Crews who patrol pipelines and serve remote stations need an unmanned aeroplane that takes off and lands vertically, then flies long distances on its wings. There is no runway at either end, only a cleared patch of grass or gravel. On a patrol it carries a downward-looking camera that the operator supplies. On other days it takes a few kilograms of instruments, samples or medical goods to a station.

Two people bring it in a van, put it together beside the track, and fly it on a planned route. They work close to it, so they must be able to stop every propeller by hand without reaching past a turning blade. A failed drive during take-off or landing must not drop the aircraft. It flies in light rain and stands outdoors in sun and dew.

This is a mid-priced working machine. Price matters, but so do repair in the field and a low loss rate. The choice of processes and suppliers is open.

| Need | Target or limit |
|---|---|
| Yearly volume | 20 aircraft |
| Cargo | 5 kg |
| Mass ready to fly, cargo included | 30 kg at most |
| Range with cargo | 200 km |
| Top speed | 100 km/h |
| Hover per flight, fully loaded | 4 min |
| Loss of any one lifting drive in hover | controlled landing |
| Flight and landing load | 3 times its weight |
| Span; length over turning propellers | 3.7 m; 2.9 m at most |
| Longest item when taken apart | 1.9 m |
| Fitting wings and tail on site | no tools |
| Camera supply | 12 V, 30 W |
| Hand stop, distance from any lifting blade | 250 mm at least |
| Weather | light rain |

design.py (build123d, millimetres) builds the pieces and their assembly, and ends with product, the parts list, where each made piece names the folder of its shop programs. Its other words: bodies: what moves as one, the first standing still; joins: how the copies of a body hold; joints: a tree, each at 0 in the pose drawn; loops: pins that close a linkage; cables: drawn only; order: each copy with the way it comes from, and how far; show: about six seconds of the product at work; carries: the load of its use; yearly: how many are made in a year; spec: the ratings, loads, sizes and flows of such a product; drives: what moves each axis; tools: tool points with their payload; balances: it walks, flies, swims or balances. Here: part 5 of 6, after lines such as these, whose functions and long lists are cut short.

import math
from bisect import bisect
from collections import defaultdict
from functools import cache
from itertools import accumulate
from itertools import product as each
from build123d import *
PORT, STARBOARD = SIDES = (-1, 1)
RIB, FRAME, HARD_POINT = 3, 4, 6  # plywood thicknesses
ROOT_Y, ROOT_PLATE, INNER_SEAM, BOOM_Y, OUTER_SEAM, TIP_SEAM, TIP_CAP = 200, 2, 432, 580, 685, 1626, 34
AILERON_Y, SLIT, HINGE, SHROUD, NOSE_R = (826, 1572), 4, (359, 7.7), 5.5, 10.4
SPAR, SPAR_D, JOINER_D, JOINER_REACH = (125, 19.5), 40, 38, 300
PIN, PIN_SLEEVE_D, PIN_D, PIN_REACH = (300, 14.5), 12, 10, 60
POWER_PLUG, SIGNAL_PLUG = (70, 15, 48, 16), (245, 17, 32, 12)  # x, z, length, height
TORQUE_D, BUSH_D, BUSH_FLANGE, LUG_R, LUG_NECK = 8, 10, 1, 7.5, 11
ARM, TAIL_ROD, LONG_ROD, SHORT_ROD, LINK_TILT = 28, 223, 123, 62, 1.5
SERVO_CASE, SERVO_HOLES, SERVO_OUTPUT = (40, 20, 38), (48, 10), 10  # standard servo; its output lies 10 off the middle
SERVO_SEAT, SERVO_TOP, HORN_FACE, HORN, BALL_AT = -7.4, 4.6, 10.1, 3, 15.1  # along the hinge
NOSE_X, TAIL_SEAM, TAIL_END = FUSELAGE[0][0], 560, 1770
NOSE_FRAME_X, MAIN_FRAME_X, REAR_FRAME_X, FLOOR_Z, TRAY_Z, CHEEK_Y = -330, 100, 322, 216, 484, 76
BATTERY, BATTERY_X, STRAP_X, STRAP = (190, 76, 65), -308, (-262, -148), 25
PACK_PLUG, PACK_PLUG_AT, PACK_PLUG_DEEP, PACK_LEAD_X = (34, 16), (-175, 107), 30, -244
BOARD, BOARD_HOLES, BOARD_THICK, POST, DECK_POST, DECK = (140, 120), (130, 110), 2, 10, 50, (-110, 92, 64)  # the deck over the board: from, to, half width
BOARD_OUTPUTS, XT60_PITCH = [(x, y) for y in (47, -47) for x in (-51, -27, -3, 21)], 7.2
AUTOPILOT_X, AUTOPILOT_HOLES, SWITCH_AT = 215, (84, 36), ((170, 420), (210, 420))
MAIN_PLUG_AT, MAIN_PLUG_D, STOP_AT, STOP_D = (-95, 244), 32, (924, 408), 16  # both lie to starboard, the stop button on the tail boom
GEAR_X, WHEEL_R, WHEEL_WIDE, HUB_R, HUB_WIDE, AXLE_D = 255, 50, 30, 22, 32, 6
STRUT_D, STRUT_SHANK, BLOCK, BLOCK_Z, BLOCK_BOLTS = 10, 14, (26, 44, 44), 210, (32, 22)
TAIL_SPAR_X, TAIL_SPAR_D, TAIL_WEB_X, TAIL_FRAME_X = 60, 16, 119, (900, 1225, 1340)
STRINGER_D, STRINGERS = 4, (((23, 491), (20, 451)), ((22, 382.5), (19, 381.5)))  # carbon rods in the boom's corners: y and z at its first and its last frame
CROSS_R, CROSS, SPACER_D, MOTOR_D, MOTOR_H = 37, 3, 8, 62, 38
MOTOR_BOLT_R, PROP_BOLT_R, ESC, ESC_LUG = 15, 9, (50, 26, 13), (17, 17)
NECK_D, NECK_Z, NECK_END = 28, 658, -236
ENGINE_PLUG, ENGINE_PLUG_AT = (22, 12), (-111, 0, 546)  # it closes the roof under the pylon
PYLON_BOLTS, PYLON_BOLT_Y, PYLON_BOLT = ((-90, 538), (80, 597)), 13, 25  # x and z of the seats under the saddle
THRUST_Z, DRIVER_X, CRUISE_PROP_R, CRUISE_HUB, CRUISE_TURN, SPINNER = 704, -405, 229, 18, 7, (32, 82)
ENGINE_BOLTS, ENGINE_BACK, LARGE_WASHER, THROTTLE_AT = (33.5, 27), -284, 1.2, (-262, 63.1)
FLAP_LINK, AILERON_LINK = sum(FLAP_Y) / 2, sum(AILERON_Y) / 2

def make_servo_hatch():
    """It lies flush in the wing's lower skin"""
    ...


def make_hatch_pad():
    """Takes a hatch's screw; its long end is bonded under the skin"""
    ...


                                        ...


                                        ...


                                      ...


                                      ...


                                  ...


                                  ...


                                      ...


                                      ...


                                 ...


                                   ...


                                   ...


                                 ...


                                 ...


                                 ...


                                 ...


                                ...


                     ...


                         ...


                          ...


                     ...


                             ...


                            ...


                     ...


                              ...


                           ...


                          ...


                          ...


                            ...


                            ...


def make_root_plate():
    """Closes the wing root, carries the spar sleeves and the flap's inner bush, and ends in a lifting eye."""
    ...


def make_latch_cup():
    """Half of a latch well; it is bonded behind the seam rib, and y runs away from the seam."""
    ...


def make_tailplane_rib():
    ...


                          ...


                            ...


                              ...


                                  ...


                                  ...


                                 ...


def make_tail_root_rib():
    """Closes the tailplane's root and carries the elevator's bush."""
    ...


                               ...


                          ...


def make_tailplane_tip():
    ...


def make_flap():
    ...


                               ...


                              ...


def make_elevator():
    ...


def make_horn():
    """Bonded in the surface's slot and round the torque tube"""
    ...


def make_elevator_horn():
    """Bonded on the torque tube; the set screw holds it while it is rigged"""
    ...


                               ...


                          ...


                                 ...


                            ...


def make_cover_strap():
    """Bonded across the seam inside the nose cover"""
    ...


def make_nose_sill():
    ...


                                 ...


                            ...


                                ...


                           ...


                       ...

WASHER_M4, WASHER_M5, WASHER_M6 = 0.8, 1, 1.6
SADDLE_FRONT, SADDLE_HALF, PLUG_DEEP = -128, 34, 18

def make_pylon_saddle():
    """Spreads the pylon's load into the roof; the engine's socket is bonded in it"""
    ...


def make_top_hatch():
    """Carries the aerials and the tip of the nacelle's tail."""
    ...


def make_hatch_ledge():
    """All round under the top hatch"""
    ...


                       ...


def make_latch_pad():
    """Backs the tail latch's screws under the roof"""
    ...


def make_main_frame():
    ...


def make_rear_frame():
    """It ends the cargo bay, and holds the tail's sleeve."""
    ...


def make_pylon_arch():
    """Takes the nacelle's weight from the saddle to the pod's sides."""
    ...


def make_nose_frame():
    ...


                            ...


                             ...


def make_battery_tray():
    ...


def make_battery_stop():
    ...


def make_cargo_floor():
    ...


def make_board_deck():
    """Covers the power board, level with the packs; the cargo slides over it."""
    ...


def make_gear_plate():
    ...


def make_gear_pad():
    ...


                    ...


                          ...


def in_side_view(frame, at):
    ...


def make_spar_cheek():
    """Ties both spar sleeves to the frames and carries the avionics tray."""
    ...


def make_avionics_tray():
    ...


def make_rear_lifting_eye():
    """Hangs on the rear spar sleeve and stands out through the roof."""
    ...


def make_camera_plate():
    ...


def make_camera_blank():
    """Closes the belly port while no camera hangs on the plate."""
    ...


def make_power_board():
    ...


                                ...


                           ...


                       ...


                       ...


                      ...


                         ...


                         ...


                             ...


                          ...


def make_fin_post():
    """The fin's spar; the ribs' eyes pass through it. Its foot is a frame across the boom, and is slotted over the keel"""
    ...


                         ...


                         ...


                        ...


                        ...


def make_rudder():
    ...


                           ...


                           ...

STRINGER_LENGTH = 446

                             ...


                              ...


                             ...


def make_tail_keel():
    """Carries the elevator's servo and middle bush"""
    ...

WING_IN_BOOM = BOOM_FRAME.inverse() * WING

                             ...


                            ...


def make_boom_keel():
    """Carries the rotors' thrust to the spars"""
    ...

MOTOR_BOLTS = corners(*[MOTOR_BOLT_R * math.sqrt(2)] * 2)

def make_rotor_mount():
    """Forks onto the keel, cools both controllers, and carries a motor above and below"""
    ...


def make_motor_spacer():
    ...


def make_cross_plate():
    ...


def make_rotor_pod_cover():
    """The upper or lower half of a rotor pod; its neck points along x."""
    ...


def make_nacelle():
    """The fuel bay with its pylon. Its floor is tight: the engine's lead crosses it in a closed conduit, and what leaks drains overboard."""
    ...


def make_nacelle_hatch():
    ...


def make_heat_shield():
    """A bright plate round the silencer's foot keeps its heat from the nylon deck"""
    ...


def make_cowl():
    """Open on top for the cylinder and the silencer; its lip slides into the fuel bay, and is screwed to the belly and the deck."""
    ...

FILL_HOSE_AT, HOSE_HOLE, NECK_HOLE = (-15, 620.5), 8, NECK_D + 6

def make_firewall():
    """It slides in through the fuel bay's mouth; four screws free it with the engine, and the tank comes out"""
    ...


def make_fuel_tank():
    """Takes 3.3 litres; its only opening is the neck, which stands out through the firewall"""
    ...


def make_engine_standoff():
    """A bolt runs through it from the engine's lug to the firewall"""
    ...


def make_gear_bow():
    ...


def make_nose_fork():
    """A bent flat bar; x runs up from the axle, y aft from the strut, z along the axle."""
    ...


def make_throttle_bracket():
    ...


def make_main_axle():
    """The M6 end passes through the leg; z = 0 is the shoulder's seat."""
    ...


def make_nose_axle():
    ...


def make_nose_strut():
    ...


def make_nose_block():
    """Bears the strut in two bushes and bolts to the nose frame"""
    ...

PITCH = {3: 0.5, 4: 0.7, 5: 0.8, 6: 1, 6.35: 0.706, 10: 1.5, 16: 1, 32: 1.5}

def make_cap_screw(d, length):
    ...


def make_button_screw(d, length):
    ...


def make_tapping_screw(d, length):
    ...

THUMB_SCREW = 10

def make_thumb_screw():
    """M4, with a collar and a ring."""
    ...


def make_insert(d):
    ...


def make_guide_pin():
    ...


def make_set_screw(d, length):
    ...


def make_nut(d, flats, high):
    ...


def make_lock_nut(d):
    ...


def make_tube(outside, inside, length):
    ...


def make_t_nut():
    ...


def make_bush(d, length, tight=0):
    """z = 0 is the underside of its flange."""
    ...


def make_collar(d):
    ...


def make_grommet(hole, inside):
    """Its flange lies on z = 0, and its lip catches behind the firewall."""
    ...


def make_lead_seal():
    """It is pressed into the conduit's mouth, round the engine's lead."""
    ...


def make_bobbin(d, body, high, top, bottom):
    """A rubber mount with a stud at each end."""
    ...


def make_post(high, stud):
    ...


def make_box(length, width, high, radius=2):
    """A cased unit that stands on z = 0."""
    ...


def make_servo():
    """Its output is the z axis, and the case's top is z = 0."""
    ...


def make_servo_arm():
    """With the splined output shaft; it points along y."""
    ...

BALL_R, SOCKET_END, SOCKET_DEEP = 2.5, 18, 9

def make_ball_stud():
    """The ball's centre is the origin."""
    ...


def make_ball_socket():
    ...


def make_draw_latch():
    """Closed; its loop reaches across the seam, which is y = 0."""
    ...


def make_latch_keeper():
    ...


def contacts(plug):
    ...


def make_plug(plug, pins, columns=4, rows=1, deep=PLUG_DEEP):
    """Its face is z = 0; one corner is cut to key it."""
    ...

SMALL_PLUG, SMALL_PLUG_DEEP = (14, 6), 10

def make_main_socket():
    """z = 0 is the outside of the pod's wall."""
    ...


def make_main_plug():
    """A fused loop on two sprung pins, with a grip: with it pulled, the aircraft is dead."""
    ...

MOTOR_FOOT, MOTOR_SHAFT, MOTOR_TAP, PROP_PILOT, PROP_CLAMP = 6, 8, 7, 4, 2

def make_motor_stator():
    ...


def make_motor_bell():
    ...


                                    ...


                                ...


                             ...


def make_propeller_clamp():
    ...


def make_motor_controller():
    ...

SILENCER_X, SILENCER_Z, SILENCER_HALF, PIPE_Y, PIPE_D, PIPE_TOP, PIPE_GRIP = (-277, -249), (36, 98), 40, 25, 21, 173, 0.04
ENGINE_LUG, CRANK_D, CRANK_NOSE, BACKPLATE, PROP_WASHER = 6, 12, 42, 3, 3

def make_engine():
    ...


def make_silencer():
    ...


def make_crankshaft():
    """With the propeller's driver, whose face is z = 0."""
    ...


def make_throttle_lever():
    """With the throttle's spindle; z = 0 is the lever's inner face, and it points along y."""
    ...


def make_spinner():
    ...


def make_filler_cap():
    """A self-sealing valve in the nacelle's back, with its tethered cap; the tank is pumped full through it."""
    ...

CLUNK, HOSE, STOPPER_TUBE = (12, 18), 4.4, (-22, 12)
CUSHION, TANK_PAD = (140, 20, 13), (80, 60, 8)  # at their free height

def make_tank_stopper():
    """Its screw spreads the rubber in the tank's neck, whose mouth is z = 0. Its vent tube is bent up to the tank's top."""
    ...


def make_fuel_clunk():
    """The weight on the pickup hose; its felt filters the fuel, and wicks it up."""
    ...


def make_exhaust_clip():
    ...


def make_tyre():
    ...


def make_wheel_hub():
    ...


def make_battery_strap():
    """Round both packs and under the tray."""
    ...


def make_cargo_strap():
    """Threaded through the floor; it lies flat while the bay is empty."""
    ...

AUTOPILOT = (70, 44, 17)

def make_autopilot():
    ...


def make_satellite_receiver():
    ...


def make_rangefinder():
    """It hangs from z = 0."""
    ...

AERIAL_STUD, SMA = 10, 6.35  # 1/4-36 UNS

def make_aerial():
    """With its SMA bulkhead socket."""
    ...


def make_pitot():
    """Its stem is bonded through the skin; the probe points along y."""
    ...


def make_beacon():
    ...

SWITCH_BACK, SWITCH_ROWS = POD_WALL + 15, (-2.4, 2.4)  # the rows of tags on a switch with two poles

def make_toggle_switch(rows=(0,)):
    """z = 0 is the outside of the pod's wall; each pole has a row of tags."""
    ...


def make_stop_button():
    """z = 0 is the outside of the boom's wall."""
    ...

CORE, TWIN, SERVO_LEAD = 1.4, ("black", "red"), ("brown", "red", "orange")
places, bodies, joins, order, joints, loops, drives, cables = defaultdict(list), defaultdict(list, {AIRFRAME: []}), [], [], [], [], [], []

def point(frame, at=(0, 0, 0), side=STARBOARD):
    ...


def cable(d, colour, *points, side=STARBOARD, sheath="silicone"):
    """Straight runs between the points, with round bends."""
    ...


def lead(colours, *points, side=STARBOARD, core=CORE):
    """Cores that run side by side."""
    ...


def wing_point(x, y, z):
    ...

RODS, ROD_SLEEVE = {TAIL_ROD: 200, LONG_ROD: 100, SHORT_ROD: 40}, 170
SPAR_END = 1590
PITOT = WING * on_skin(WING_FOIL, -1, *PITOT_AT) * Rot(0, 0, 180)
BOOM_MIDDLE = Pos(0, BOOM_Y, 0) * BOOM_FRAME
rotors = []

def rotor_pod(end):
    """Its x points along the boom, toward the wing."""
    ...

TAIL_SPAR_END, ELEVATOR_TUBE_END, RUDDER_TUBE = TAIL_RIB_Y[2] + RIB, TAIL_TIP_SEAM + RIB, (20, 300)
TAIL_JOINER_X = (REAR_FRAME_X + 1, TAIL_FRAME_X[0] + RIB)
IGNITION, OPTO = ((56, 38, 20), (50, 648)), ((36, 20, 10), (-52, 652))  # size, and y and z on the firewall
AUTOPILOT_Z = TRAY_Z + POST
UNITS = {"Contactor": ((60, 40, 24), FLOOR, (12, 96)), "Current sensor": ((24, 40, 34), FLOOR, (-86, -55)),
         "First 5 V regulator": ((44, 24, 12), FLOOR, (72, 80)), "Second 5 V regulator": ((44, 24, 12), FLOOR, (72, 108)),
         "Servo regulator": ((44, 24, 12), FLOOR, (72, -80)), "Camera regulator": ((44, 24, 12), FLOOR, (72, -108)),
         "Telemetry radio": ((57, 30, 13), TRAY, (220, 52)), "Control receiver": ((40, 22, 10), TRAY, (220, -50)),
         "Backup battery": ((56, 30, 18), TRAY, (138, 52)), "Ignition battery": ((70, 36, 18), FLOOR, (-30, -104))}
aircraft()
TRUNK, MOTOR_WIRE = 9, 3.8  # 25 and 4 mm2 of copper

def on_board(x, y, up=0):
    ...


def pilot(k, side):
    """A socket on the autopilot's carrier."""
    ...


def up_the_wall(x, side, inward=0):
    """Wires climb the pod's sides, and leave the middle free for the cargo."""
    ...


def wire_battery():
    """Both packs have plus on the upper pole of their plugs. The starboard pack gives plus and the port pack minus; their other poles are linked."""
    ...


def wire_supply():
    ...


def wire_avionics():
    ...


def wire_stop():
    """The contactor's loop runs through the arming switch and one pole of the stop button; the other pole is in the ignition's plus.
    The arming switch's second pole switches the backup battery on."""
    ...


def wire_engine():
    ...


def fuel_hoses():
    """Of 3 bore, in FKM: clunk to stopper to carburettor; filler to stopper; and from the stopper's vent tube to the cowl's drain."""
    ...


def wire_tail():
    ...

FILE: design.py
def wire_wing(side):
    boom_point = lambda x, y, z: point(BOOM_MIDDLE, (x, y, z))
    x, z = POWER_PLUG[:2]
    # The plug's front columns feed the front pod, and its upper row the upper motors
    for (k, across_plug), up in each(enumerate(contacts(POWER_PLUG)), SIDES):
        end, colour, lane = -1 if k < 2 else 1, "red" if k in (0, 3) else "black", -10.5 if k in (0, 3) else -5.2
        socket, pole = BOARD_OUTPUTS[2 * (end > 0) + (up > 0)], (x + across_plug, z + up * POWER_PLUG[3] / 4)
        start, root = on_board(socket[0], socket[1] + XT60_PITCH / 2 * (-1 if colour == "red" else 1)), wing_point(pole[0], 96, pole[1])
        over_units = 263 + 2 * up + 8 * (colour == "red")
        cable(MOTOR_WIRE, colour, start, (*start[:2], over_units), (start[0] + 20, 78, over_units), *up_the_wall(root[0] - 6, STARBOARD, 2.5 + 2.5 * up), root,
              wing_point(pole[0], INNER_SEAM - PLUG_DEEP, pole[1]), side=side)
        turn, high = in_side_view(WING_IN_BOOM, pole), 8.5 * up
        dip = [boom_point(turn[0] + 8 + 5 * up, lane, 3 * up - 21), boom_point(60, lane, 3 * up - 21)] if end > 0 else []
        past_pin = boom_point(end * 200, lane, high if end < 0 else 12.5 if up > 0 else -22)
        cable(MOTOR_WIRE, colour, wing_point(pole[0], INNER_SEAM + PLUG_DEEP, pole[1]), boom_point(turn[0], lane, turn[1]), *dip, past_pin,
              boom_point(end * 400, lane, high), point(rotor_pod(end), (ESC[0] / 2, -end * lane, high)), side=side)
    x, z = SIGNAL_PLUG[:2]
    lanes = [x + c for c in contacts(SIGNAL_PLUG)]
    trunk, flap = pilot(-1, STARBOARD) if side == STARBOARD else pilot(-5, STARBOARD), (AUTOPILOT_X, 12, AUTOPILOT_Z + AUTOPILOT[2] + 15)
    cable(5, "grey", trunk, (*trunk[:2], 556), (184, 60, 560), wing_point(176, 110, 20), wing_point(176, 350, 20), wing_point(x, 385, z), wing_point(x, INNER_SEAM - PLUG_DEEP, z), side=side)
    lead(SERVO_LEAD, flap, (*flap[:2], 546), (230, 60, 548), wing_point(x - 15, 110, 12), wing_point(x - 15, FLAP_LINK + SERVO_TOP - SERVO_CASE[2], 12), side=side)
    cable(4, "grey", wing_point(x + 3, INNER_SEAM + PLUG_DEEP, z), wing_point(x + 3, OUTER_SEAM - PLUG_DEEP, z), side=side)
    for end, at in ((-1, lanes[0]), (1, lanes[3])):
        turn = in_side_view(WING_IN_BOOM, (at, z))
        way = [boom_point(60, -8, 32), boom_point(-30, -8, 32), boom_point(-200, -8, 15)] if end < 0 else [boom_point(200, -8, 17)]
        cable(2.5, "grey", wing_point(at, INNER_SEAM + PLUG_DEEP, z), boom_point(turn[0], -8, turn[1]), *way, boom_point(end * 400, -8, 12.3), point(rotor_pod(end), (ESC[0] / 2, end * 8, 12.3)), side=side)
    lead(SERVO_LEAD, wing_point(x, OUTER_SEAM + PLUG_DEEP, z), wing_point(x, 1050, z), wing_point(x - 15, 1120, 12), wing_point(x - 15, AILERON_LINK + SERVO_TOP - SERVO_CASE[2], 12), side=side)
    if side == STARBOARD:
        cable(2.5, "grey", wing_point(lanes[0], OUTER_SEAM + PLUG_DEEP, z), wing_point(lanes[0], 1030, 24), point(PITOT, (0, 0, -34)), point(PITOT, (0, 0, -14)))


wire_battery()
wire_supply()
wire_avionics()
wire_stop()
wire_engine()
fuel_hoses()
wire_tail()
wire_wing(PORT)
wire_wing(STARBOARD)


# ---------------------------------------------------------------- the aircraft

CENTRE_LENGTH, STUB_LENGTH, SLIDING = 2 * INNER_SEAM, OUTER_SEAM - INNER_SEAM, 0.1


def copies(name, piece):
    return [(place, piece) for place in places[name]]


if __name__ == "__main__":
    assembly = Compound(children=[
        *[at * piece for at, piece in copies("Starboard pod half", make_starboard_pod_half())],  # Starboard pod half
        *[at * piece for at, piece in copies("Port pod half", make_port_pod_half())],  # Port pod half
        *[at * piece for at, piece in copies("Starboard cover half", make_starboard_cover_half())],  # Starboard cover half
        *[at * piece for at, piece in copies("Port cover half", make_port_cover_half())],  # Port cover half
        *[at * piece for at, piece in copies("Starboard tail half", make_starboard_tail_half())],  # Starboard tail half
        *[at * piece for at, piece in copies("Port tail half", make_port_tail_half())],  # Port tail half
        *[at * piece for at, piece in copies("Starboard centre upper skin", make_starboard_centre_upper_skin())],  # Starboard centre upper skin
        *[at * piece for at, piece in copies("Port centre upper skin", make_port_centre_upper_skin())],  # Port centre upper skin
        *[at * piece for at, piece in copies("Starboard centre lower skin", make_starboard_centre_lower_skin())],  # Starboard centre lower skin
        *[at * piece for at, piece in copies("Port centre lower skin", make_port_centre_lower_skin())],  # Port centre lower skin
        *[at * piece for at, piece in copies("Starboard inner stub skin", make_starboard_inner_stub_skin())],  # Starboard inner stub skin
        *[at * piece for at, piece in copies("Port inner stub skin", make_port_inner_stub_skin())],  # Port inner stub skin
        *[at * piece for at, piece in copies("Starboard outer stub skin", make_starboard_outer_stub_skin())],  # Starboard outer stub skin
        *[at * piece for at, piece in copies("Port outer stub skin", make_port_outer_stub_skin())],  # Port outer stub skin
        *[at * piece for at, piece in copies("Starboard wing upper skin", make_starboard_wing_upper_skin())],  # Starboard wing upper skin
        *[at * piece for at, piece in copies("Port wing upper skin", make_port_wing_upper_skin())],  # Port wing upper skin
        *[at * piece for at, piece in copies("Starboard wing lower skin", make_starboard_wing_lower_skin())],  # Starboard wing lower skin
        *[at * piece for at, piece in copies("Port wing lower skin", make_port_wing_lower_skin())],  # Port wing lower skin
        *[at * piece for at, piece in copies("Inner stub lower skin", make_inner_stub_lower_skin())],  # Inner stub lower skin
        *[at * piece for at, piece in copies("Outer stub lower skin", make_outer_stub_lower_skin())],  # Outer stub lower skin
        *[at * piece for at, piece in copies("Right tailplane skin", make_right_tailplane_skin())],  # Right tailplane skin
        *[at * piece for at, piece in copies("Left tailplane skin", make_left_tailplane_skin())],  # Left tailplane skin
        *[at * piece for at, piece in copies("Right boom shell", make_right_boom_shell())],  # Right boom shell
        *[at * piece for at, piece in copies("Left boom shell", make_left_boom_shell())],  # Left boom shell
        *[at * piece for at, piece in copies("Starboard wing tip", make_starboard_wing_tip())],  # Starboard wing tip
        *[at * piece for at, piece in copies("Port wing tip", make_port_wing_tip())],  # Port wing tip
        *[at * piece for at, piece in copies("Tailplane tip", make_tailplane_tip())],  # Tailplane tip
        *[at * piece for at, piece in copies("Flap", make_flap())],  # Flap
        *[at * piece for at, piece in copies("Right aileron half", make_right_aileron_half())],  # Right aileron half
        *[at * piece for at, piece in copies("Left aileron half", make_left_aileron_half())],  # Left aileron half
        *[at * piece for at, piece in copies("Elevator", make_elevator())],  # Elevator
        *[at * piece for at, piece in copies("Rudder", make_rudder())],  # Rudder
        *[at * piece for at, piece in copies("Top hatch", make_top_hatch())],  # Top hatch
        *[at * piece for at, piece in copies("Nacelle", make_nacelle())],  # Nacelle
        *[at * piece for at, piece in copies("Nacelle hatch", make_nacelle_hatch())],  # Nacelle hatch
        *[at * piece for at, piece in copies("Cowl", make_cowl())],  # Cowl
        *[at * piece for at, piece in copies("Camera blank", make_camera_blank())],  # Camera blank
        *[at * piece for at, piece in copies("Cone hatch", make_cone_hatch())],  # Cone hatch
        *[at * piece for at, piece in copies("Horn hatch", make_horn_hatch())],  # Horn hatch
        *[at * piece for at, piece in copies("Fin hatch", make_fin_hatch())],  # Fin hatch
        *[at * piece for at, piece in copies("Servo hatch", make_servo_hatch())],  # Servo hatch
        *[at * piece for at, piece in copies("Rotor pod cover", make_rotor_pod_cover())],  # Rotor pod cover
        *[at * piece for at, piece in copies("Latch cup", make_latch_cup())],  # Latch cup
        *[at * piece for at, piece in copies("Fuel tank", make_fuel_tank())],  # Fuel tank
        *[at * piece for at, piece in copies("Pylon saddle", make_pylon_saddle())],  # Pylon saddle
        *[at * piece for at, piece in copies("Latch pad", make_latch_pad())],  # Latch pad
        *[at * piece for at, piece in copies("Starboard cover sill", make_starboard_cover_sill())],  # Starboard cover sill
        *[at * piece for at, piece in copies("Port cover sill", make_port_cover_sill())],  # Port cover sill
        *[at * piece for at, piece in copies("Starboard cover lap", make_starboard_cover_lap())],  # Starboard cover lap
        *[at * piece for at, piece in copies("Port cover lap", make_port_cover_lap())],  # Port cover lap
        *[at * piece for at, piece in copies("Nose sill", make_nose_sill())],  # Nose sill
        *[at * piece for at, piece in copies("Cover strap", make_cover_strap())],  # Cover strap
        *[at * piece for at, piece in copies("Horn doubler", make_horn_doubler())],  # Horn doubler
        *[at * piece for at, piece in copies("Cone doubler", make_cone_doubler())],  # Cone doubler
        *[at * piece for at, piece in copies("Hatch ledge", make_hatch_ledge())],  # Hatch ledge
        *[at * piece for at, piece in copies("Seam rib", make_seam_rib())],  # Seam rib
        *[at * piece for at, piece in copies("Flap end rib", make_flap_end_rib())],  # Flap end rib
        *[at * piece for at, piece in copies("Flap root rib", make_flap_root_rib())],  # Flap root rib
        *[at * piece for at, piece in copies("Flap servo rib", make_flap_servo_rib())],  # Flap servo rib
        *[at * piece for at, piece in copies("Stub rib", make_stub_rib())],  # Stub rib
        *[at * piece for at, piece in copies("Aileron root rib", make_aileron_root_rib())],  # Aileron root rib
        *[at * piece for at, piece in copies("Aileron servo rib", make_aileron_servo_rib())],  # Aileron servo rib
        *[at * piece for at, piece in copies("Aileron end rib", make_aileron_end_rib())],  # Aileron end rib
        *[at * piece for at, piece in copies("Nose rib", make_nose_rib())],  # Nose rib
        *[at * piece for at, piece in copies("Wing main web", make_wing_main_web())],  # Wing main web
        *[at * piece for at, piece in copies("Wing rear web", make_wing_rear_web())],  # Wing rear web
        *[at * piece for at, piece in copies("Centre main web", make_centre_main_web())],  # Centre main web
        *[at * piece for at, piece in copies("Centre rear web", make_centre_rear_web())],  # Centre rear web
        *[at * piece for at, piece in copies("Tailplane rib", make_tailplane_rib())],  # Tailplane rib
        *[at * piece for at, piece in copies("Tailplane web", make_tailplane_web())],  # Tailplane web
        *[at * piece for at, piece in copies("Tail root rib", make_tail_root_rib())],  # Tail root rib
        *[at * piece for at, piece in copies("Tail keel", make_tail_keel())],  # Tail keel
        *[at * piece for at, piece in copies("Fin post", make_fin_post())],  # Fin post
        *[at * piece for at, piece in copies("Rudder servo rib", make_rudder_servo_rib())],  # Rudder servo rib
        *[at * piece for at, piece in copies("Upper fin rib", make_upper_fin_rib())],  # Upper fin rib
        *[at * piece for at, piece in copies("Fin foot rib", make_fin_foot_rib())],  # Fin foot rib
        *[at * piece for at, piece in copies("Fin head rib", make_fin_head_rib())],  # Fin head rib
        *[at * piece for at, piece in copies("Tail joint frame", make_tail_joint_frame())],  # Tail joint frame
        *[at * piece for at, piece in copies("First tail frame", make_first_tail_frame())],  # First tail frame
        *[at * piece for at, piece in copies("Second tail frame", make_second_tail_frame())],  # Second tail frame
        *[at * piece for at, piece in copies("Third tail frame", make_third_tail_frame())],  # Third tail frame
        *[at * piece for at, piece in copies("Nose frame", make_nose_frame())],  # Nose frame
        *[at * piece for at, piece in copies("Main frame", make_main_frame())],  # Main frame
        *[at * piece for at, piece in copies("Rear frame", make_rear_frame())],  # Rear frame
        *[at * piece for at, piece in copies("Pod joint frame", make_pod_joint_frame())],  # Pod joint frame
        *[at * piece for at, piece in copies("Battery tray", make_battery_tray())],  # Battery tray
        *[at * piece for at, piece in copies("Battery stop", make_battery_stop())],  # Battery stop
        *[at * piece for at, piece in copies("Cargo floor", make_cargo_floor())],  # Cargo floor
        *[at * piece for at, piece in copies("Board deck", make_board_deck())],  # Board deck
        *[at * piece for at, piece in copies("Gear plate", make_gear_plate())],  # Gear plate
        *[at * piece for at, piece in copies("Spar cheek", make_spar_cheek())],  # Spar cheek
        *[at * piece for at, piece in copies("Avionics tray", make_avionics_tray())],  # Avionics tray
        *[at * piece for at, piece in copies("Camera plate", make_camera_plate())],  # Camera plate
        *[at * piece for at, piece in copies("Firewall", make_firewall())],  # Firewall
        *[at * piece for at, piece in copies("Upper longeron", make_upper_longeron())],  # Upper longeron
        *[at * piece for at, piece in copies("Lower longeron", make_lower_longeron())],  # Lower longeron
        *[at * piece for at, piece in copies("Keelson", make_keelson())],  # Keelson
        *[at * piece for at, piece in copies("Outer keelson", make_outer_keelson())],  # Outer keelson
        *[at * piece for at, piece in copies("Pylon arch", make_pylon_arch())],  # Pylon arch
        *[at * piece for at, piece in copies("Hatch pad", make_hatch_pad())],  # Hatch pad
        *[at * piece for at, piece in copies("Fin tip rib", make_fin_tip_rib())],  # Fin tip rib
        *[at * piece for at, piece in copies("Ventral rib", make_ventral_rib())],  # Ventral rib
        *[at * piece for at, piece in copies("Wing nose strip", make_wing_nose_strip())],  # Wing nose strip
        *[at * piece for at, piece in copies("Centre nose strip", make_centre_nose_strip())],  # Centre nose strip
        *[at * piece for at, piece in copies("Inner stub nose strip", make_inner_stub_nose_strip())],  # Inner stub nose strip
        *[at * piece for at, piece in copies("Outer stub nose strip", make_outer_stub_nose_strip())],  # Outer stub nose strip
        *[at * piece for at, piece in copies("Tailplane nose strip", make_tailplane_nose_strip())],  # Tailplane nose strip
        *[at * piece for at, piece in copies("Root plate", make_root_plate())],  # Root plate
        *[at * piece for at, piece in copies("Rear lifting eye", make_rear_lifting_eye())],  # Rear lifting eye
        *[at * piece for at, piece in copies("Horn", make_horn())],  # Horn
        *[at * piece for at, piece in copies("Elevator horn", make_elevator_horn())],  # Elevator horn
        *[at * piece for at, piece in copies("Rotor mount", make_rotor_mount())],  # Rotor mount
        *[at * piece for at, piece in copies("Motor spacer", make_motor_spacer())],  # Motor spacer
        *[at * piece for at, piece in copies("Engine standoff", make_engine_standoff())],  # Engine standoff
        *[at * piece for at, piece in copies("Nose block", make_nose_block())],  # Nose block
        *[at * piece for at, piece in copies("Gear bow", make_gear_bow())],  # Gear bow
        *[at * piece for at, piece in copies("Boom keel", make_boom_keel())],  # Boom keel
        *[at * piece for at, piece in copies("Cross plate", make_cross_plate())],  # Cross plate
        *[at * piece for at, piece in copies("Nose fork", make_nose_fork())],  # Nose fork
        *[at * piece for at, piece in copies("Throttle bracket", make_throttle_bracket())],  # Throttle bracket
        *[at * piece for at, piece in copies("Heat shield", make_heat_shield())],  # Heat shield
        *[at * piece for at, piece in copies("Gear pad", make_gear_pad())],  # Gear pad
        *[at * piece for at, piece in copies("Main axle", make_main_axle())],  # Main axle
        *[at * piece for at, piece in copies("Nose strut", make_nose_strut())],  # Nose strut
        *[at * piece for at, piece in copies("Power board", make_power_board())],  # Power board
        *[at * piece for at, piece in copies("Servo screw", make_cap_screw(3, 12))],  # Servo screw
        *[at * piece for at, piece in copies("Controller screw", make_cap_screw(3, 6))],  # Controller screw
        *[at * piece for at, piece in copies("Propeller screw", make_cap_screw(3, 20))],  # Propeller screw
        *[at * piece for at, piece in copies("Mount bolt", make_cap_screw(4, 25))],  # Mount bolt
        *[at * piece for at, piece in copies("Pod bolt", make_cap_screw(4, 55))],  # Pod bolt
        *[at * piece for at, piece in copies("Block bolt", make_cap_screw(4, 40))],  # Block bolt
        *[at * piece for at, piece in copies("Bracket bolt", make_button_screw(4, 16))],  # Bracket bolt
        *[at * piece for at, piece in copies("Firewall screw", make_cap_screw(4, 16))],  # Firewall screw
        *[at * piece for at, piece in copies("Leg bolt", make_cap_screw(5, 20))],  # Leg bolt
        *[at * piece for at, piece in copies("Engine bolt", make_cap_screw(5, 70))],  # Engine bolt
        *[at * piece for at, piece in copies("Pylon bolt", make_cap_screw(5, PYLON_BOLT))],  # Pylon bolt
        *[at * piece for at, piece in copies("Spinner screw", make_cap_screw(5, 30))],  # Spinner screw

        *[at * piece for at, piece in copies("Fork bolt", make_cap_screw(6, 12))],  # Fork bolt
        *[at * piece for at, piece in copies("Motor screw", make_button_screw(4, 8))],  # Motor screw
        *[at * piece for at, piece in copies("Deck screw", make_button_screw(3, 8))],  # Deck screw
        *[at * piece for at, piece in copies("Cover screw", make_tapping_screw(2.9, 9.5))],  # Cover screw
        *[at * piece for at, piece in copies("Small screw", make_tapping_screw(2.2, 6.5))],  # Small screw
        *[at * piece for at, piece in copies("Latch screw", make_tapping_screw(2.2, 9.5))],  # Latch screw
        *[at * piece for at, piece in copies("Collar screw M4", make_set_screw(4, 4))],  # Collar screw M4
        *[at * piece for at, piece in copies("Collar screw M5", make_set_screw(5, 5))],  # Collar screw M5
        *[at * piece for at, piece in copies("Horn set screw", make_set_screw(3, 5))],  # Horn set screw
        *[at * piece for at, piece in copies("Pushrod 200", make_set_screw(3, 200))],  # Pushrod 200
        *[at * piece for at, piece in copies("Pushrod 100", make_set_screw(3, 100))],  # Pushrod 100
        *[at * piece for at, piece in copies("Pushrod 40", make_set_screw(3, 40))],  # Pushrod 40
        *[at * piece for at, piece in copies("Lock nut M3", make_lock_nut(3))],  # Lock nut M3
        *[at * piece for at, piece in copies("Lock nut M4", make_lock_nut(4))],  # Lock nut M4
        *[at * piece for at, piece in copies("Lock nut M6", make_lock_nut(6))],  # Lock nut M6
        *[at * piece for at, piece in copies("Lock nut M10", make_lock_nut(10))],  # Lock nut M10
        *[at * piece for at, piece in copies("Jam nut", make_nut(3, 5.5, 2.4))],  # Jam nut
        *[at * piece for at, piece in copies("Washer M4", make_tube(9, 4.3, WASHER_M4))],  # Washer M4
        *[at * piece for at, piece in copies("Washer M5", make_tube(10, 5.3, WASHER_M5))],  # Washer M5
        *[at * piece for at, piece in copies("Washer M6", make_tube(12, 6.4, WASHER_M6))],  # Washer M6
        *[at * piece for at, piece in copies("Switch nut", make_nut(6, 10, 3))],  # Switch nut
        *[at * piece for at, piece in copies("Insert M4", make_insert(4))],  # Insert M4
        *[at * piece for at, piece in copies("Insert M5", make_insert(5))],  # Insert M5
        *[at * piece for at, piece in copies("Centre spar sleeve", make_tube(SPAR_D, JOINER_D, CENTRE_LENGTH))],  # Centre spar sleeve
        *[at * piece for at, piece in copies("Boom spar sleeve", make_tube(SPAR_D, JOINER_D, STUB_LENGTH))],  # Boom spar sleeve
        *[at * piece for at, piece in copies("Wing spar", make_tube(SPAR_D, JOINER_D, SPAR_END - OUTER_SEAM))],  # Wing spar
        *[at * piece for at, piece in copies("Wing joiner", make_tube(JOINER_D - SLIDING, JOINER_D - 2, STUB_LENGTH + 2 * JOINER_REACH))],  # Wing joiner
        *[at * piece for at, piece in copies("Centre pin sleeve", make_tube(PIN_SLEEVE_D, PIN_D, CENTRE_LENGTH))],  # Centre pin sleeve
        *[at * piece for at, piece in copies("Boom pin sleeve", make_tube(PIN_SLEEVE_D, PIN_D, STUB_LENGTH))],  # Boom pin sleeve
        *[at * piece for at, piece in copies("Wing pin sleeve", make_tube(PIN_SLEEVE_D, PIN_D, AILERON_Y[0] - OUTER_SEAM))],  # Wing pin sleeve
        *[at * piece for at, piece in copies("Incidence pin", make_tube(PIN_D - SLIDING, PIN_D - 3, STUB_LENGTH + 2 * PIN_REACH))],  # Incidence pin
        *[at * piece for at, piece in copies("Tailplane spar", make_tube(TAIL_SPAR_D, TAIL_SPAR_D - 2, 2 * TAIL_SPAR_END))],  # Tailplane spar
        *[at * piece for at, piece in copies("Tail sleeve", make_tube(SPAR_D, JOINER_D, TAIL_SEAM - REAR_FRAME_X))],  # Tail sleeve
        *[at * piece for at, piece in copies("Tail joiner", make_tube(JOINER_D - SLIDING, JOINER_D - 2, TAIL_JOINER_X[1] - TAIL_JOINER_X[0]))],  # Tail joiner
        *[at * piece for at, piece in copies("Guide pin", make_guide_pin())],  # Guide pin
        *[at * piece for at, piece in copies("Tail stringer", make_tube(STRINGER_D, 0, STRINGER_LENGTH))],  # Tail stringer
        *[at * piece for at, piece in copies("Flap torque tube", make_tube(TORQUE_D, TORQUE_D - 2, INNER_SEAM - ROOT_Y - 2))],  # Flap torque tube
        *[at * piece for at, piece in copies("Aileron torque tube", make_tube(TORQUE_D, TORQUE_D - 2, AILERON_Y[1] - AILERON_Y[0] + 4))],  # Aileron torque tube
        *[at * piece for at, piece in copies("Elevator torque tube", make_tube(TORQUE_D, TORQUE_D - 2, 2 * ELEVATOR_TUBE_END))],  # Elevator torque tube
        *[at * piece for at, piece in copies("Rudder torque tube", make_tube(TORQUE_D, TORQUE_D - 2, RUDDER_TUBE[1]))],  # Rudder torque tube
        *[at * piece for at, piece in copies("Pushrod sleeve", make_tube(5, 3.1, ROD_SLEEVE))],  # Pushrod sleeve
        *[at * piece for at, piece in copies("Anticlockwise propeller", make_anticlockwise_propeller())],  # Anticlockwise propeller
        *[at * piece for at, piece in copies("Clockwise propeller", make_clockwise_propeller())],  # Clockwise propeller
        *[at * piece for at, piece in copies("Hinge bush", make_bush(TORQUE_D, RIB))],  # Hinge bush
        *[at * piece for at, piece in copies("Strut bush", make_bush(STRUT_D, 10, 0.04))],  # Strut bush
        *[at * piece for at, piece in copies("T-nut", make_t_nut())],  # T-nut
        *[at * piece for at, piece in copies("Large washer M5", make_tube(15, 5.3, LARGE_WASHER))],  # Large washer M5
        *[at * piece for at, piece in copies("Thumb screw", make_thumb_screw())],  # Thumb screw
        *[at * piece for at, piece in copies("Stop button nut", make_nut(STOP_D, 19, 3))],  # Stop button nut
        *[at * piece for at, piece in copies("Main socket nut", make_nut(MAIN_PLUG_D, 36, 4))],  # Main socket nut
        *[at * piece for at, piece in copies("Collar 6", make_collar(AXLE_D))],  # Collar 6
        *[at * piece for at, piece in copies("Collar 10", make_collar(STRUT_D))],  # Collar 10
        *[at * piece for at, piece in copies("Aerial nut", make_nut(SMA, 8, 2))],  # Aerial nut
        *[at * piece for at, piece in copies("Neck grommet", make_grommet(NECK_HOLE, NECK_D - 1))],  # Neck grommet
        *[at * piece for at, piece in copies("Hose grommet", make_grommet(HOSE_HOLE, HOSE))],  # Hose grommet
        *[at * piece for at, piece in copies("Lead seal", make_lead_seal())],  # Lead seal
        *[at * piece for at, piece in copies("Tank cushion", make_box(*CUSHION))],  # Tank cushion
        *[at * piece for at, piece in copies("Tank pad", make_box(*TANK_PAD))],  # Tank pad
        *[at * piece for at, piece in copies("Cover seal", make_cover_seal())],  # Cover seal
        *[at * piece for at, piece in copies("Hatch seal", make_hatch_seal())],  # Hatch seal
        *[at * piece for at, piece in copies("Exhaust clip", make_exhaust_clip())],  # Exhaust clip
        *[at * piece for at, piece in copies("Fuel clunk", make_fuel_clunk())],  # Fuel clunk
        *[at * piece for at, piece in copies("Tank stopper", make_tank_stopper())],  # Tank stopper
        *[at * piece for at, piece in copies("Damper", make_bobbin(3, 8, POST, 9, 9))],  # Damper
        *[at * piece for at, piece in copies("Board post", make_post(POST, 9))],  # Board post
        *[at * piece for at, piece in copies("Deck post", make_post(DECK_POST, 8))],  # Deck post
        *[at * piece for at, piece in copies("Servo", make_servo())],  # Servo
        *[at * piece for at, piece in copies("Servo arm", make_servo_arm())],  # Servo arm
        *[at * piece for at, piece in copies("Ball stud", make_ball_stud())],  # Ball stud
        *[at * piece for at, piece in copies("Ball socket", make_ball_socket())],  # Ball socket
        *[at * piece for at, piece in copies("Draw latch", make_draw_latch())],  # Draw latch
        *[at * piece for at, piece in copies("Latch keeper", make_latch_keeper())],  # Latch keeper
        *[at * piece for at, piece in copies("Power plug", make_plug(POWER_PLUG, True, rows=2))],  # Power plug
        *[at * piece for at, piece in copies("Power socket", make_plug(POWER_PLUG, False, rows=2))],  # Power socket
        *[at * piece for at, piece in copies("Signal plug", make_plug(SIGNAL_PLUG, True))],  # Signal plug
        *[at * piece for at, piece in copies("Signal socket", make_plug(SIGNAL_PLUG, False))],  # Signal socket
        *[at * piece for at, piece in copies("Pack plug", make_plug(PACK_PLUG, True, 2, deep=PACK_PLUG_DEEP))],  # Pack plug
        *[at * piece for at, piece in copies("Pack socket", make_plug(PACK_PLUG, False, 2, deep=PACK_PLUG_DEEP))],  # Pack socket
        *[at * piece for at, piece in copies("Engine plug", make_plug(ENGINE_PLUG, True, 3))],  # Engine plug
        *[at * piece for at, piece in copies("Engine socket", make_plug(ENGINE_PLUG, False, 3))],  # Engine socket
        *[at * piece for at, piece in copies("Ignition plug", make_plug(SMALL_PLUG, True, 2, deep=SMALL_PLUG_DEEP))],  # Ignition plug
        *[at * piece for at, piece in copies("Ignition socket", make_plug(SMALL_PLUG, False, 2, deep=SMALL_PLUG_DEEP))],  # Ignition socket
        *[at * piece for at, piece in copies("Camera socket", make_plug(SMALL_PLUG, False, 2, deep=SMALL_PLUG_DEEP))],  # Camera socket
        *[at * piece for at, piece in copies("Motor stator", make_motor_stator())],  # Motor stator
        *[at * piece for at, piece in copies("Motor bell", make_motor_bell())],  # Motor bell
        *[at * piece for at, piece in copies("Propeller clamp", make_propeller_clamp())],  # Propeller clamp
        *[at * piece for at, piece in copies("Motor controller", make_motor_controller())],  # Motor controller
        *[at * piece for at, piece in copies("Engine", make_engine())],  # Engine
        *[at * piece for at, piece in copies("Silencer", make_silencer())],  # Silencer
        *[at * piece for at, piece in copies("Crankshaft", make_crankshaft())],  # Crankshaft
        *[at * piece for at, piece in copies("Throttle lever", make_throttle_lever())],  # Throttle lever
        *[at * piece for at, piece in copies("Exhaust tube", make_tube(PIPE_D, PIPE_D - 4, PIPE_TOP - SILENCER_Z[1]))],  # Exhaust tube
        *[at * piece for at, piece in copies("Cruise propeller", make_cruise_propeller())],  # Cruise propeller
        *[at * piece for at, piece in copies("Spinner", make_spinner())],  # Spinner
        *[at * piece for at, piece in copies("Spinner backplate", make_tube(2 * SPINNER[0], 10.1, BACKPLATE))],  # Spinner backplate
        *[at * piece for at, piece in copies("Propeller washer", make_tube(30, 10.2, PROP_WASHER))],  # Propeller washer
        *[at * piece for at, piece in copies("Filler cap", make_filler_cap())],  # Filler cap
        *[at * piece for at, piece in copies("Ignition box", make_box(*IGNITION[0]))],  # Ignition box
        *[at * piece for at, piece in copies("Ignition cut-out", make_box(*OPTO[0]))],  # Ignition cut-out
        *[at * piece for at, piece in copies("Tyre", make_tyre())],  # Tyre
        *[at * piece for at, piece in copies("Wheel hub", make_wheel_hub())],  # Wheel hub
        *[at * piece for at, piece in copies("Lift battery", make_box(*BATTERY))],  # Lift battery
        *[at * piece for at, piece in copies("Battery strap", make_battery_strap())],  # Battery strap
        *[at * piece for at, piece in copies("Cargo strap", make_cargo_strap())],  # Cargo strap
        *[at * piece for at, piece in copies("Autopilot", make_autopilot())],  # Autopilot
        *[at * piece for at, piece in copies("Satellite receiver", make_satellite_receiver())],  # Satellite receiver
        *[at * piece for at, piece in copies("Rangefinder", make_rangefinder())],  # Rangefinder
        *[at * piece for at, piece in copies("Aerial", make_aerial())],  # Aerial
        *[at * piece for at, piece in copies("Pitot probe", make_pitot())],  # Pitot probe
        *[at * piece for at, piece in copies("Ignition switch", make_toggle_switch())],  # Ignition switch
        *[at * piece for at, piece in copies("Arming switch", make_toggle_switch(SWITCH_ROWS))],  # Arming switch
        *[at * piece for at, piece in copies("Stop button", make_stop_button())],  # Stop button
        *[at * piece for at, piece in copies("Nose axle", make_nose_axle())],  # Nose axle
        *[at * piece for at, piece in copies("Beacon", make_beacon())],  # Beacon
        *[at * piece for at, piece in copies("Main plug", make_main_plug())],  # Main plug
        *[at * piece for at, piece in copies("Main socket", make_main_socket())],  # Main socket
        *[at * piece for at, piece in copies("Contactor", make_box(*UNITS["Contactor"][0]))],  # Contactor
        *[at * piece for at, piece in copies("Current sensor", make_box(*UNITS["Current sensor"][0]))],  # Current sensor
        *[at * piece for at, piece in copies("First 5 V regulator", make_box(*UNITS["First 5 V regulator"][0]))],  # First 5 V regulator
        *[at * piece for at, piece in copies("Second 5 V regulator", make_box(*UNITS["Second 5 V regulator"][0]))],  # Second 5 V regulator
        *[at * piece for at, piece in copies("Servo regulator", make_box(*UNITS["Servo regulator"][0]))],  # Servo regulator
        *[at * piece for at, piece in copies("Camera regulator", make_box(*UNITS["Camera regulator"][0]))],  # Camera regulator
        *[at * piece for at, piece in copies("Telemetry radio", make_box(*UNITS["Telemetry radio"][0]))],  # Telemetry radio
        *[at * piece for at, piece in copies("Control receiver", make_box(*UNITS["Control receiver"][0]))],  # Control receiver
        *[at * piece for at, piece in copies("Ignition battery", make_box(*UNITS["Ignition battery"][0]))],  # Ignition battery
        *[at * piece for at, piece in copies("Backup battery", make_box(*UNITS["Backup battery"][0]))],  # Backup battery
    ])

GREY, BLACK = "#b9bdc9 paint", "black paint"
PAINTED_PLYWOOD = ("plywood", GREY)
FORMED, FORMED_BLACK = ("ASA", GREY), ("ASA", BLACK)
PRINTED, PRINTED_BLACK, PRINTED_BARE = ("PA12", GREY), ("PA12", BLACK), ("PA12", "white plastic")
PLYWOOD, LAMINATE, TOUGH_STEEL = ("plywood", "birch"), ("FR4", "green plastic"), ("alloy steel 42CrMo4", "zinc steel")
CUT_SHEET, TANK_PLASTIC, SPRING_ALLOY = ("ASA", GREY), ("HDPE", "white plastic"), ("aluminium 7075-T6", "aluminium")
MOULDING, RUBBER = ("spruce", "spruce"), ("rubber EPDM", "black rubber")
LIGHT_ALLOY, STRONG_ALLOY, SOFT_ALLOY = ("aluminium 6061-T6", "aluminium"), ("aluminium 7075-T6", "black anodised aluminium"), ("aluminium 5052-H32", "aluminium")
SERVO_NAME = "digital servo 7.4 V, 2.5 N m, steel gears, with 28 mm arm"
MOTOR_NAME = "brushless outrunner motor 190 rpm/V, 44.4 V, 30 A, 45 A and 2000 W peak"
ENGINE_NAME = "two-stroke petrol motor, one cylinder of 35 cm3, 3 kW, with carburettor and silencer"
MAIN_PLUG_NAME = "panel socket with loop plug, 200 A, 500 A peak, with 250 A fuse"
PACK_PLUG_NAME = "keyed battery plug and socket, 2 poles of 200 A, 400 A peak, and 9 signal poles"
ENGINE_PLUG_NAME, SMALL_PLUG_NAME = "sealed plug and socket with latch, 9 poles of 5 A", "plug and socket with latch, 2 poles of 5 A"


def made(folder, kind):
    return {"folder": folder, "material": kind[0], "finish": kind[1]}


def bought(what, material, finish, grams, threads=None):
    return {"bought": what, "material": material, "finish": finish, "grams": grams, **({"threads": threads} if threads else {})}


def thread(d, a, b, male=False):
    return {"male": male, "d": d, "pitch": PITCH[d], "from": list(a), "to": list(b)}


def studs(d, high, top, bottom):
    return [thread(d, (0, 0, high), (0, 0, high + top), True), thread(d, (0, 0, 0), (0, 0, -bottom), True)]


def rotors_to(turns):
    return {name: 360 * turns * sense for name, sense, *_ in rotors}


def controls(roll=0, pitch=0, yaw=0, flaps=0):
    return {"port aileron": roll, "starboard aileron": -roll, "elevator": pitch, "rudder": yaw, "port flap": flaps, "starboard flap": flaps}


product = {
    "name": "Hybrid VTOL aeroplane",
    "yearly": 20,
    "pieces": {
        "Starboard pod half": made("starboard_pod_half", FORMED),
        "Port pod half": made("port_pod_half", FORMED),
        "Starboard cover half": made("starboard_cover_half", FORMED),
        "Port cover half": made("port_cover_half", FORMED),
        "Starboard tail half": made("starboard_tail_half", FORMED),
        "Port tail half": made("port_tail_half", FORMED),
        "Starboard centre upper skin": made("starboard_centre_upper_skin", FORMED),
        "Port centre upper skin": made("port_centre_upper_skin", FORMED),
        "Starboard centre lower skin": made("starboard_centre_lower_skin", FORMED),
        "Port centre lower skin": made("port_centre_lower_skin", FORMED),
        "Starboard inner stub skin": made("starboard_inner_stub_skin", FORMED),
        "Port inner stub skin": made("port_inner_stub_skin", FORMED),
        "Starboard outer stub skin": made("starboard_outer_stub_skin", FORMED),
        "Port outer stub skin": made("port_outer_stub_skin", FORMED),
        "Starboard wing upper skin": made("starboard_wing_upper_skin", FORMED),
        "Port wing upper skin": made("port_wing_upper_skin", FORMED),
        "Starboard wing lower skin": made("starboard_wing_lower_skin", FORMED),
        "Port wing lower skin": made("port_wing_lower_skin", FORMED),
        "Inner stub lower skin": made("inner_stub_lower_skin", FORMED),
        "Outer stub lower skin": made("outer_stub_lower_skin", FORMED),
        "Right tailplane skin": made("right_tailplane_skin", FORMED),
        "Left tailplane skin": made("left_tailplane_skin", FORMED),
        "Right boom shell": made("right_boom_shell", FORMED_BLACK),
        "Left boom shell": made("left_boom_shell", FORMED_BLACK),
        "Starboard wing tip": made("starboard_wing_tip", PRINTED),
        "Port wing tip": made("port_wing_tip", PRINTED),
        "Tailplane tip": made("tailplane_tip", PRINTED),
        "Flap": made("flap", PRINTED),
        "Right aileron half": made("right_aileron_half", PRINTED),
        "Left aileron half": made("left_aileron_half", PRINTED),
        "Elevator": made("elevator", PRINTED),
        "Rudder": made("rudder", PRINTED),
        "Top hatch": made("top_hatch", PRINTED),
        "Nacelle": made("nacelle", PRINTED),
        "Nacelle hatch": made("nacelle_hatch", PRINTED),
        "Cowl": made("cowl", PRINTED),
        "Camera blank": made("camera_blank", PRINTED),
        "Cone hatch": made("cone_hatch", PRINTED),
        "Horn hatch": made("horn_hatch", PRINTED),
        "Fin hatch": made("fin_hatch", PRINTED),
        "Servo hatch": made("servo_hatch", CUT_SHEET),
        "Rotor pod cover": made("rotor_pod_cover", PRINTED_BLACK),
        "Latch cup": made("latch_cup", PRINTED_BLACK),
        "Fuel tank": made("fuel_tank", TANK_PLASTIC),
        "Pylon saddle": made("pylon_saddle", PRINTED_BARE),
        "Latch pad": made("latch_pad", PRINTED_BARE),
        "Starboard cover sill": made("starboard_cover_sill", PRINTED_BARE),
        "Port cover sill": made("port_cover_sill", PRINTED_BARE),
        "Starboard cover lap": made("starboard_cover_lap", PRINTED_BARE),
        "Port cover lap": made("port_cover_lap", PRINTED_BARE),
        "Nose sill": made("nose_sill", PRINTED_BARE),
        "Cover strap": made("cover_strap", PRINTED_BARE),
        "Horn doubler": made("horn_doubler", PRINTED_BARE),
        "Cone doubler": made("cone_doubler", PRINTED_BARE),
        "Hatch ledge": made("hatch_ledge", PRINTED_BARE),
        "Seam rib": made("seam_rib", PLYWOOD),
        "Flap end rib": made("flap_end_rib", PLYWOOD),
        "Flap root rib": made("flap_root_rib", PLYWOOD),
        "Flap servo rib": made("flap_servo_rib", PLYWOOD),
        "Stub rib": made("stub_rib", PLYWOOD),
        "Aileron root rib": made("aileron_root_rib", PLYWOOD),
        "Aileron servo rib": made("aileron_servo_rib", PLYWOOD),
        "Aileron end rib": made("aileron_end_rib", PLYWOOD),
        "Nose rib": made("nose_rib", PLYWOOD),
        "Wing main web": made("wing_main_web", PLYWOOD),
        "Wing rear web": made("wing_rear_web", PLYWOOD),
        "Centre main web": made("centre_main_web", PLYWOOD),
        "Centre rear web": made("centre_rear_web", PLYWOOD),
        "Tailplane rib": made("tailplane_rib", PLYWOOD),
        "Tailplane web": made("tailplane_web", PLYWOOD),
        "Tail root rib": made("tail_root_rib", PLYWOOD),
        "Tail keel": made("tail_keel", PLYWOOD),
        "Fin post": made("fin_post", PLYWOOD),
        "Rudder servo rib": made("rudder_servo_rib", PLYWOOD),
        "Upper fin rib": made("upper_fin_rib", PLYWOOD),
        "Fin foot rib": made("fin_foot_rib", PLYWOOD),
        "Fin head rib": made("fin_head_rib", PLYWOOD),
        "Tail joint frame": made("tail_joint_frame", PLYWOOD),
        "First tail frame": made("first_tail_frame", PLYWOOD),
        "Second tail frame": made("second_tail_frame", PLYWOOD),
        "Third tail frame": made("third_tail_frame", PLYWOOD),
        "Nose frame": made("nose_frame", PLYWOOD),
        "Main frame": made("main_frame", PLYWOOD),
        "Rear frame": made("rear_frame", PLYWOOD),
        "Pod joint frame": made("pod_joint_frame", PLYWOOD),
        "Battery tray": made("battery_tray", PLYWOOD),
        "Battery stop": made("battery_stop", PLYWOOD),
        "Cargo floor": made("cargo_floor", PLYWOOD),
        "Board deck": made("board_deck", PLYWOOD),
        "Gear plate": made("gear_plate", PLYWOOD),
        "Spar cheek": made("spar_cheek", PLYWOOD),
        "Avionics tray": made("avionics_tray", PLYWOOD),
        "Camera plate": made("camera_plate", PLYWOOD),
        "Firewall": made("firewall", PLYWOOD),
        "Upper longeron": made("upper_longeron", PLYWOOD),
        "Lower longeron": made("lower_longeron", PLYWOOD),
        "Keelson": made("keelson", PLYWOOD),
        "Outer keelson": made("outer_keelson", PLYWOOD),
        "Pylon arch": made("pylon_arch", PLYWOOD),
        "Hatch pad": made("hatch_pad", PLYWOOD),
        "Fin tip rib": made("fin_tip_rib", PAINTED_PLYWOOD),
        "Ventral rib": made("ventral_rib", PAINTED_PLYWOOD),
        "Wing nose strip": made("wing_nose_strip", MOULDING),
        "Centre nose strip": made("centre_nose_strip", MOULDING),
        "Inner stub nose strip": made("inner_stub_nose_strip", MOULDING),
        "Outer stub nose strip": made("outer_stub_nose_strip", MOULDING),
        "Tailplane nose strip": made("tailplane_nose_strip", MOULDING),
        "Root plate": made("root_plate", LIGHT_ALLOY),
        "Rear lifting eye": made("rear_lifting_eye", LIGHT_ALLOY),
        "Horn": made("horn", LIGHT_ALLOY),
        "Elevator horn": made("elevator_horn", LIGHT_ALLOY),
        "Rotor mount": made("rotor_mount", LIGHT_ALLOY),
        "Motor spacer": made("motor_spacer", LIGHT_ALLOY),
        "Engine standoff": made("engine_standoff", LIGHT_ALLOY),
        "Nose block": made("nose_block", LIGHT_ALLOY),
        "Gear bow": made("gear_bow", SPRING_ALLOY),
        "Boom keel": made("boom_keel", STRONG_ALLOY),
        "Cross plate": made("cross_plate", STRONG_ALLOY),
        "Nose fork": made("nose_fork", SOFT_ALLOY),
        "Throttle bracket": made("throttle_bracket", SOFT_ALLOY),
        "Heat shield": made("heat_shield", SOFT_ALLOY),
        "Gear pad": made("gear_pad", RUBBER),
        "Main axle": made("main_axle", TOUGH_STEEL),
        "Nose strut": made("nose_strut", TOUGH_STEEL),
        "Power board": made("power_board", LAMINATE),
        "Servo screw": {"bought": "ISO4762 M3x12"},
        "Controller screw": {"bought": "ISO4762 M3x6"},
        "Propeller screw": {"bought": "ISO4762 M3x20"},
        "Mount bolt": {"bought": "ISO4762 M4x25"},
        "Pod bolt": {"bought": "ISO4762 M4x55"},
        "Block bolt": {"bought": "ISO4762 M4x40"},
        "Bracket bolt": {"bought": "ISO7380 M4x16"},
        "Firewall screw": {"bought": "ISO4762 M4x16"},
        "Leg bolt": {"bought": "ISO4762 M5x20"},
        "Engine bolt": {"bought": "ISO4762 M5x70"},
        "Pylon bolt": {"bought": "ISO4762 M5x25"},
        "Spinner screw": {"bought": "ISO4762 M5x30"},
        "Fork bolt": {"bought": "ISO4762 M6x12"},
        "Motor screw": {"bought": "ISO7380 M4x8"},
        "Deck screw": {"bought": "ISO7380 M3x8"},
        "Cover screw": {"bought": "TAPPING 2.9x9.5"},
        "Small screw": {"bought": "TAPPING 2.2x6.5"},
        "Latch screw": {"bought": "TAPPING 2.2x9.5"},
        "Collar screw M4": {"bought": "ISO4026 M4x4"},
        "Collar screw M5": {"bought": "ISO4026 M5x5"},
        "Horn set screw": {"bought": "ISO4026 M3x5"},
        "Pushrod 200": {"bought": "ROD M3x200"},
        "Pushrod 100": {"bought": "ROD M3x100"},
        "Pushrod 40": {"bought": "ROD M3x40"},
        "Lock nut M3": {"bought": "ISO10511 M3"},
        "Lock nut M4": {"bought": "ISO10511 M4"},
        "Lock nut M6": {"bought": "ISO7040 M6"},
        "Lock nut M10": {"bought": "ISO7040 M10"},
        "Jam nut": {"bought": "ISO4032 M3"},
        "Washer M4": {"bought": "ISO7089 M4"},
        "Washer M5": {"bought": "ISO7089 M5"},
        "Washer M6": {"bought": "ISO7089 M6"},
        "Switch nut": {"bought": "ISO4035 M6x0.75"},
        "Insert M4": {"bought": "INSERT M4x8"},
        "Insert M5": {"bought": "INSERT M5x10"},
        "Centre spar sleeve": bought("carbon tube 40 x 38, 864 long", "carbon fibre", "black plastic", 164),
        "Boom spar sleeve": bought("carbon tube 40 x 38, 253 long", "carbon fibre", "black plastic", 48),
        "Wing spar": bought("carbon tube 40 x 38, 905 long", "carbon fibre", "black plastic", 172),
        "Wing joiner": bought("ground carbon tube 38 x 36, 853 long", "carbon fibre", "black plastic", 154),
        "Centre pin sleeve": bought("carbon tube 12 x 10, 864 long", "carbon fibre", "black plastic", 46),
        "Boom pin sleeve": bought("carbon tube 12 x 10, 253 long", "carbon fibre", "black plastic", 14),
        "Wing pin sleeve": bought("carbon tube 12 x 10, 141 long", "carbon fibre", "black plastic", 8),
        "Incidence pin": bought("ground carbon tube 10 x 7, 373 long", "carbon fibre", "black plastic", 23),
        "Tailplane spar": bought("carbon tube 16 x 14, 874 long", "carbon fibre", "black plastic", 64),
        "Tail sleeve": bought("carbon tube 40 x 38, 238 long", "carbon fibre", "black plastic", 45),
        "Tail joiner": bought("ground carbon tube 38 x 36, 580 long", "carbon fibre", "black plastic", 104),
        "Guide pin": bought("pointed carbon dowel 10 x 16", "carbon fibre", "black plastic", 2),
        "Tail stringer": bought("carbon rod 4, 446 long", "carbon fibre", "black plastic", 9),
        "Flap torque tube": bought("carbon tube 8 x 6, 230 long", "carbon fibre", "black plastic", 8),
        "Aileron torque tube": bought("carbon tube 8 x 6, 750 long", "carbon fibre", "black plastic", 26),
        "Elevator torque tube": bought("carbon tube 8 x 6, 930 long", "carbon fibre", "black plastic", 32),
        "Rudder torque tube": bought("carbon tube 8 x 6, 300 long", "carbon fibre", "black plastic", 10),
        "Pushrod sleeve": bought("carbon tube 5 x 3.1, 170 long", "carbon fibre", "black plastic", 3),
        "Anticlockwise propeller": bought("carbon propeller 20 x 7, anticlockwise", "carbon fibre", "black plastic", 46),
        "Clockwise propeller": bought("carbon propeller 20 x 7, clockwise", "carbon fibre", "black plastic", 46),
        "Hinge bush": bought("flanged nylon bush 8 x 10 x 4", "PA6", "white plastic", 0.3),
        "Strut bush": bought("flanged sintered bronze bush 10 x 12 x 11", "sintered bronze", "bronze", 3),
        "T-nut": bought("T-nut M5", "steel", "zinc steel", 2, [thread(5, (0, 0, 1.2), (0, 0, -5.5))]),
        "Large washer M5": bought("large washer DIN 9021, 5.3 x 15 x 1.2", "steel", "zinc steel", 1.5),
        "Thumb screw": bought("thumb screw M4 x 10 with a ring", "stainless steel", "stainless steel", 4, [thread(4, (0, 0, 0), (0, 0, -THUMB_SCREW), True)]),
        "Stop button nut": bought("panel nut M16 x 1", "PA6", "black plastic", 1, [thread(STOP_D, (0, 0, 0), (0, 0, 3))]),
        "Main socket nut": bought("panel nut M32 x 1.5", "PA6", "black plastic", 2, [thread(MAIN_PLUG_D, (0, 0, 0), (0, 0, 4))]),
        "Collar 6": bought("set collar DIN 705 A, 6 x 12 x 8", "steel", "zinc steel", 5, [thread(4, (3, 0, 4), (6, 0, 4))]),
        "Collar 10": bought("set collar DIN 705 A, 10 x 20 x 10", "steel", "zinc steel", 17, [thread(5, (5, 0, 5), (10, 0, 5))]),
        "Aerial nut": bought("SMA bulkhead nut 1/4-36", "brass", "brass", 0.5, [thread(SMA, (0, 0, 0), (0, 0, 2))]),
        "Neck grommet": bought("push-in FKM rubber grommet, bore 27, for a 34 hole in a 6 wall", "rubber FKM", "black rubber", 5),
        "Hose grommet": bought("push-in FKM rubber grommet, bore 4.4, for an 8 hole in a 6 wall", "rubber FKM", "black rubber", 1),
        "Lead seal": bought("FKM cable seal for a 9 bore and a 5.5 lead", "rubber FKM", "black rubber", 1),
        "Tank cushion": bought("self-adhesive NBR foam strip 20 x 13, 140 long", "foam", "black rubber", 3),
        "Tank pad": bought("self-adhesive NBR foam pad 80 x 60 x 8", "foam", "black rubber", 3),
        "Cover seal": bought("self-adhesive EPDM foam strip 4 x 2, 1800 long", "foam", "black rubber", 3),
        "Hatch seal": bought("self-adhesive EPDM foam strip 4 x 2, 700 long", "foam", "black rubber", 1),
        "Exhaust clip": bought("spring hose clip 21", "stainless steel", "stainless steel", 3),
        "Fuel clunk": bought("fuel clunk with felt filter, for 3 mm hose", "brass", "brass", 7),
        "Tank stopper": bought("expanding FKM tank stopper 23 with three brass tubes, the vent tube long and bent", "rubber FKM", "black rubber", 23),
        "Damper": bought("rubber mount 8 x 10 with M3 studs", "steel and rubber", "black rubber", 2, studs(3, POST, 9, 9)),
        "Board post": bought("hexagon stand-off M3 x 10, male and female", "brass", "brass", 2, [thread(3, (0, 0, 0), (0, 0, -9), True), thread(3, (0, 0, POST), (0, 0, POST - 7))]),
        "Deck post": bought("hexagon stand-off M3 x 50, male and female", "aluminium", "aluminium", 3, [thread(3, (0, 0, 0), (0, 0, -8), True), thread(3, (0, 0, DECK_POST), (0, 0, DECK_POST - 7))]),
        "Servo": bought(SERVO_NAME, "aluminium", "black plastic", 62),
        "Servo arm": bought(SERVO_NAME, "aluminium", "aluminium", 6, [thread(3, (0, ARM, HORN_FACE - SERVO_TOP), (0, ARM, HORN_FACE - SERVO_TOP - HORN))]),
        "Ball stud": bought("ball link M3", "steel", "zinc steel", 1, [thread(3, (0, 0, HORN_FACE - BALL_AT), (0, 0, HORN_FACE - BALL_AT - HORN), True)]),
        "Ball socket": bought("ball link M3", "PA6-GF30", "black plastic", 1, [thread(3, (SOCKET_END, 0, 0), (SOCKET_END - SOCKET_DEEP, 0, 0))]),
        "Draw latch": bought("small draw latch with safety catch and keeper", "stainless steel", "stainless steel", 7),
        "Latch keeper": bought("small draw latch with safety catch and keeper", "stainless steel", "stainless steel", 3),
        "Power plug": bought("keyed plug, 8 poles of 60 A", "PA6", "yellow plastic", 28),
        "Power socket": bought("keyed socket, 8 poles of 60 A", "PA6", "yellow plastic", 26),
        "Signal plug": bought("keyed plug, 15 poles of 5 A", "PA6", "black plastic", 8),
        "Signal socket": bought("keyed socket, 15 poles of 5 A", "PA6", "black plastic", 8),
        "Pack plug": bought(PACK_PLUG_NAME, "PA6", "yellow plastic", 24),
        "Pack socket": bought(PACK_PLUG_NAME, "PA6", "yellow plastic", 24),
        "Engine plug": bought(ENGINE_PLUG_NAME, "PA6", "black plastic", 5),
        "Engine socket": bought(ENGINE_PLUG_NAME, "PA6", "black plastic", 5),
        "Ignition plug": bought(SMALL_PLUG_NAME, "PA6", "black plastic", 1),
        "Ignition socket": bought(SMALL_PLUG_NAME, "PA6", "black plastic", 1),
        "Camera socket": bought("keyed socket, 2 poles of 5 A", "PA6", "black plastic", 1),
        "Motor stator": bought(MOTOR_NAME, "steel and copper", "black paint", 190, [thread(4, (*at, 0), (*at, MOTOR_TAP)) for at in MOTOR_BOLTS]),
        "Motor bell": bought(MOTOR_NAME, "steel and aluminium", "black paint", 115, [thread(3, (0, y, MOTOR_H), (0, y, MOTOR_H - MOTOR_TAP)) for y in (-PROP_BOLT_R, PROP_BOLT_R)]),
        "Propeller clamp": bought("propeller clamp plate 26, holes 18 apart", "aluminium", "aluminium", 3),
        "Motor controller": bought("brushless motor controller, 12 cells, 60 A", "aluminium", "black paint", 45),
        "Engine": bought(ENGINE_NAME, "aluminium", "aluminium", 760),
        "Silencer": bought(ENGINE_NAME, "aluminium", "aluminium", 100),
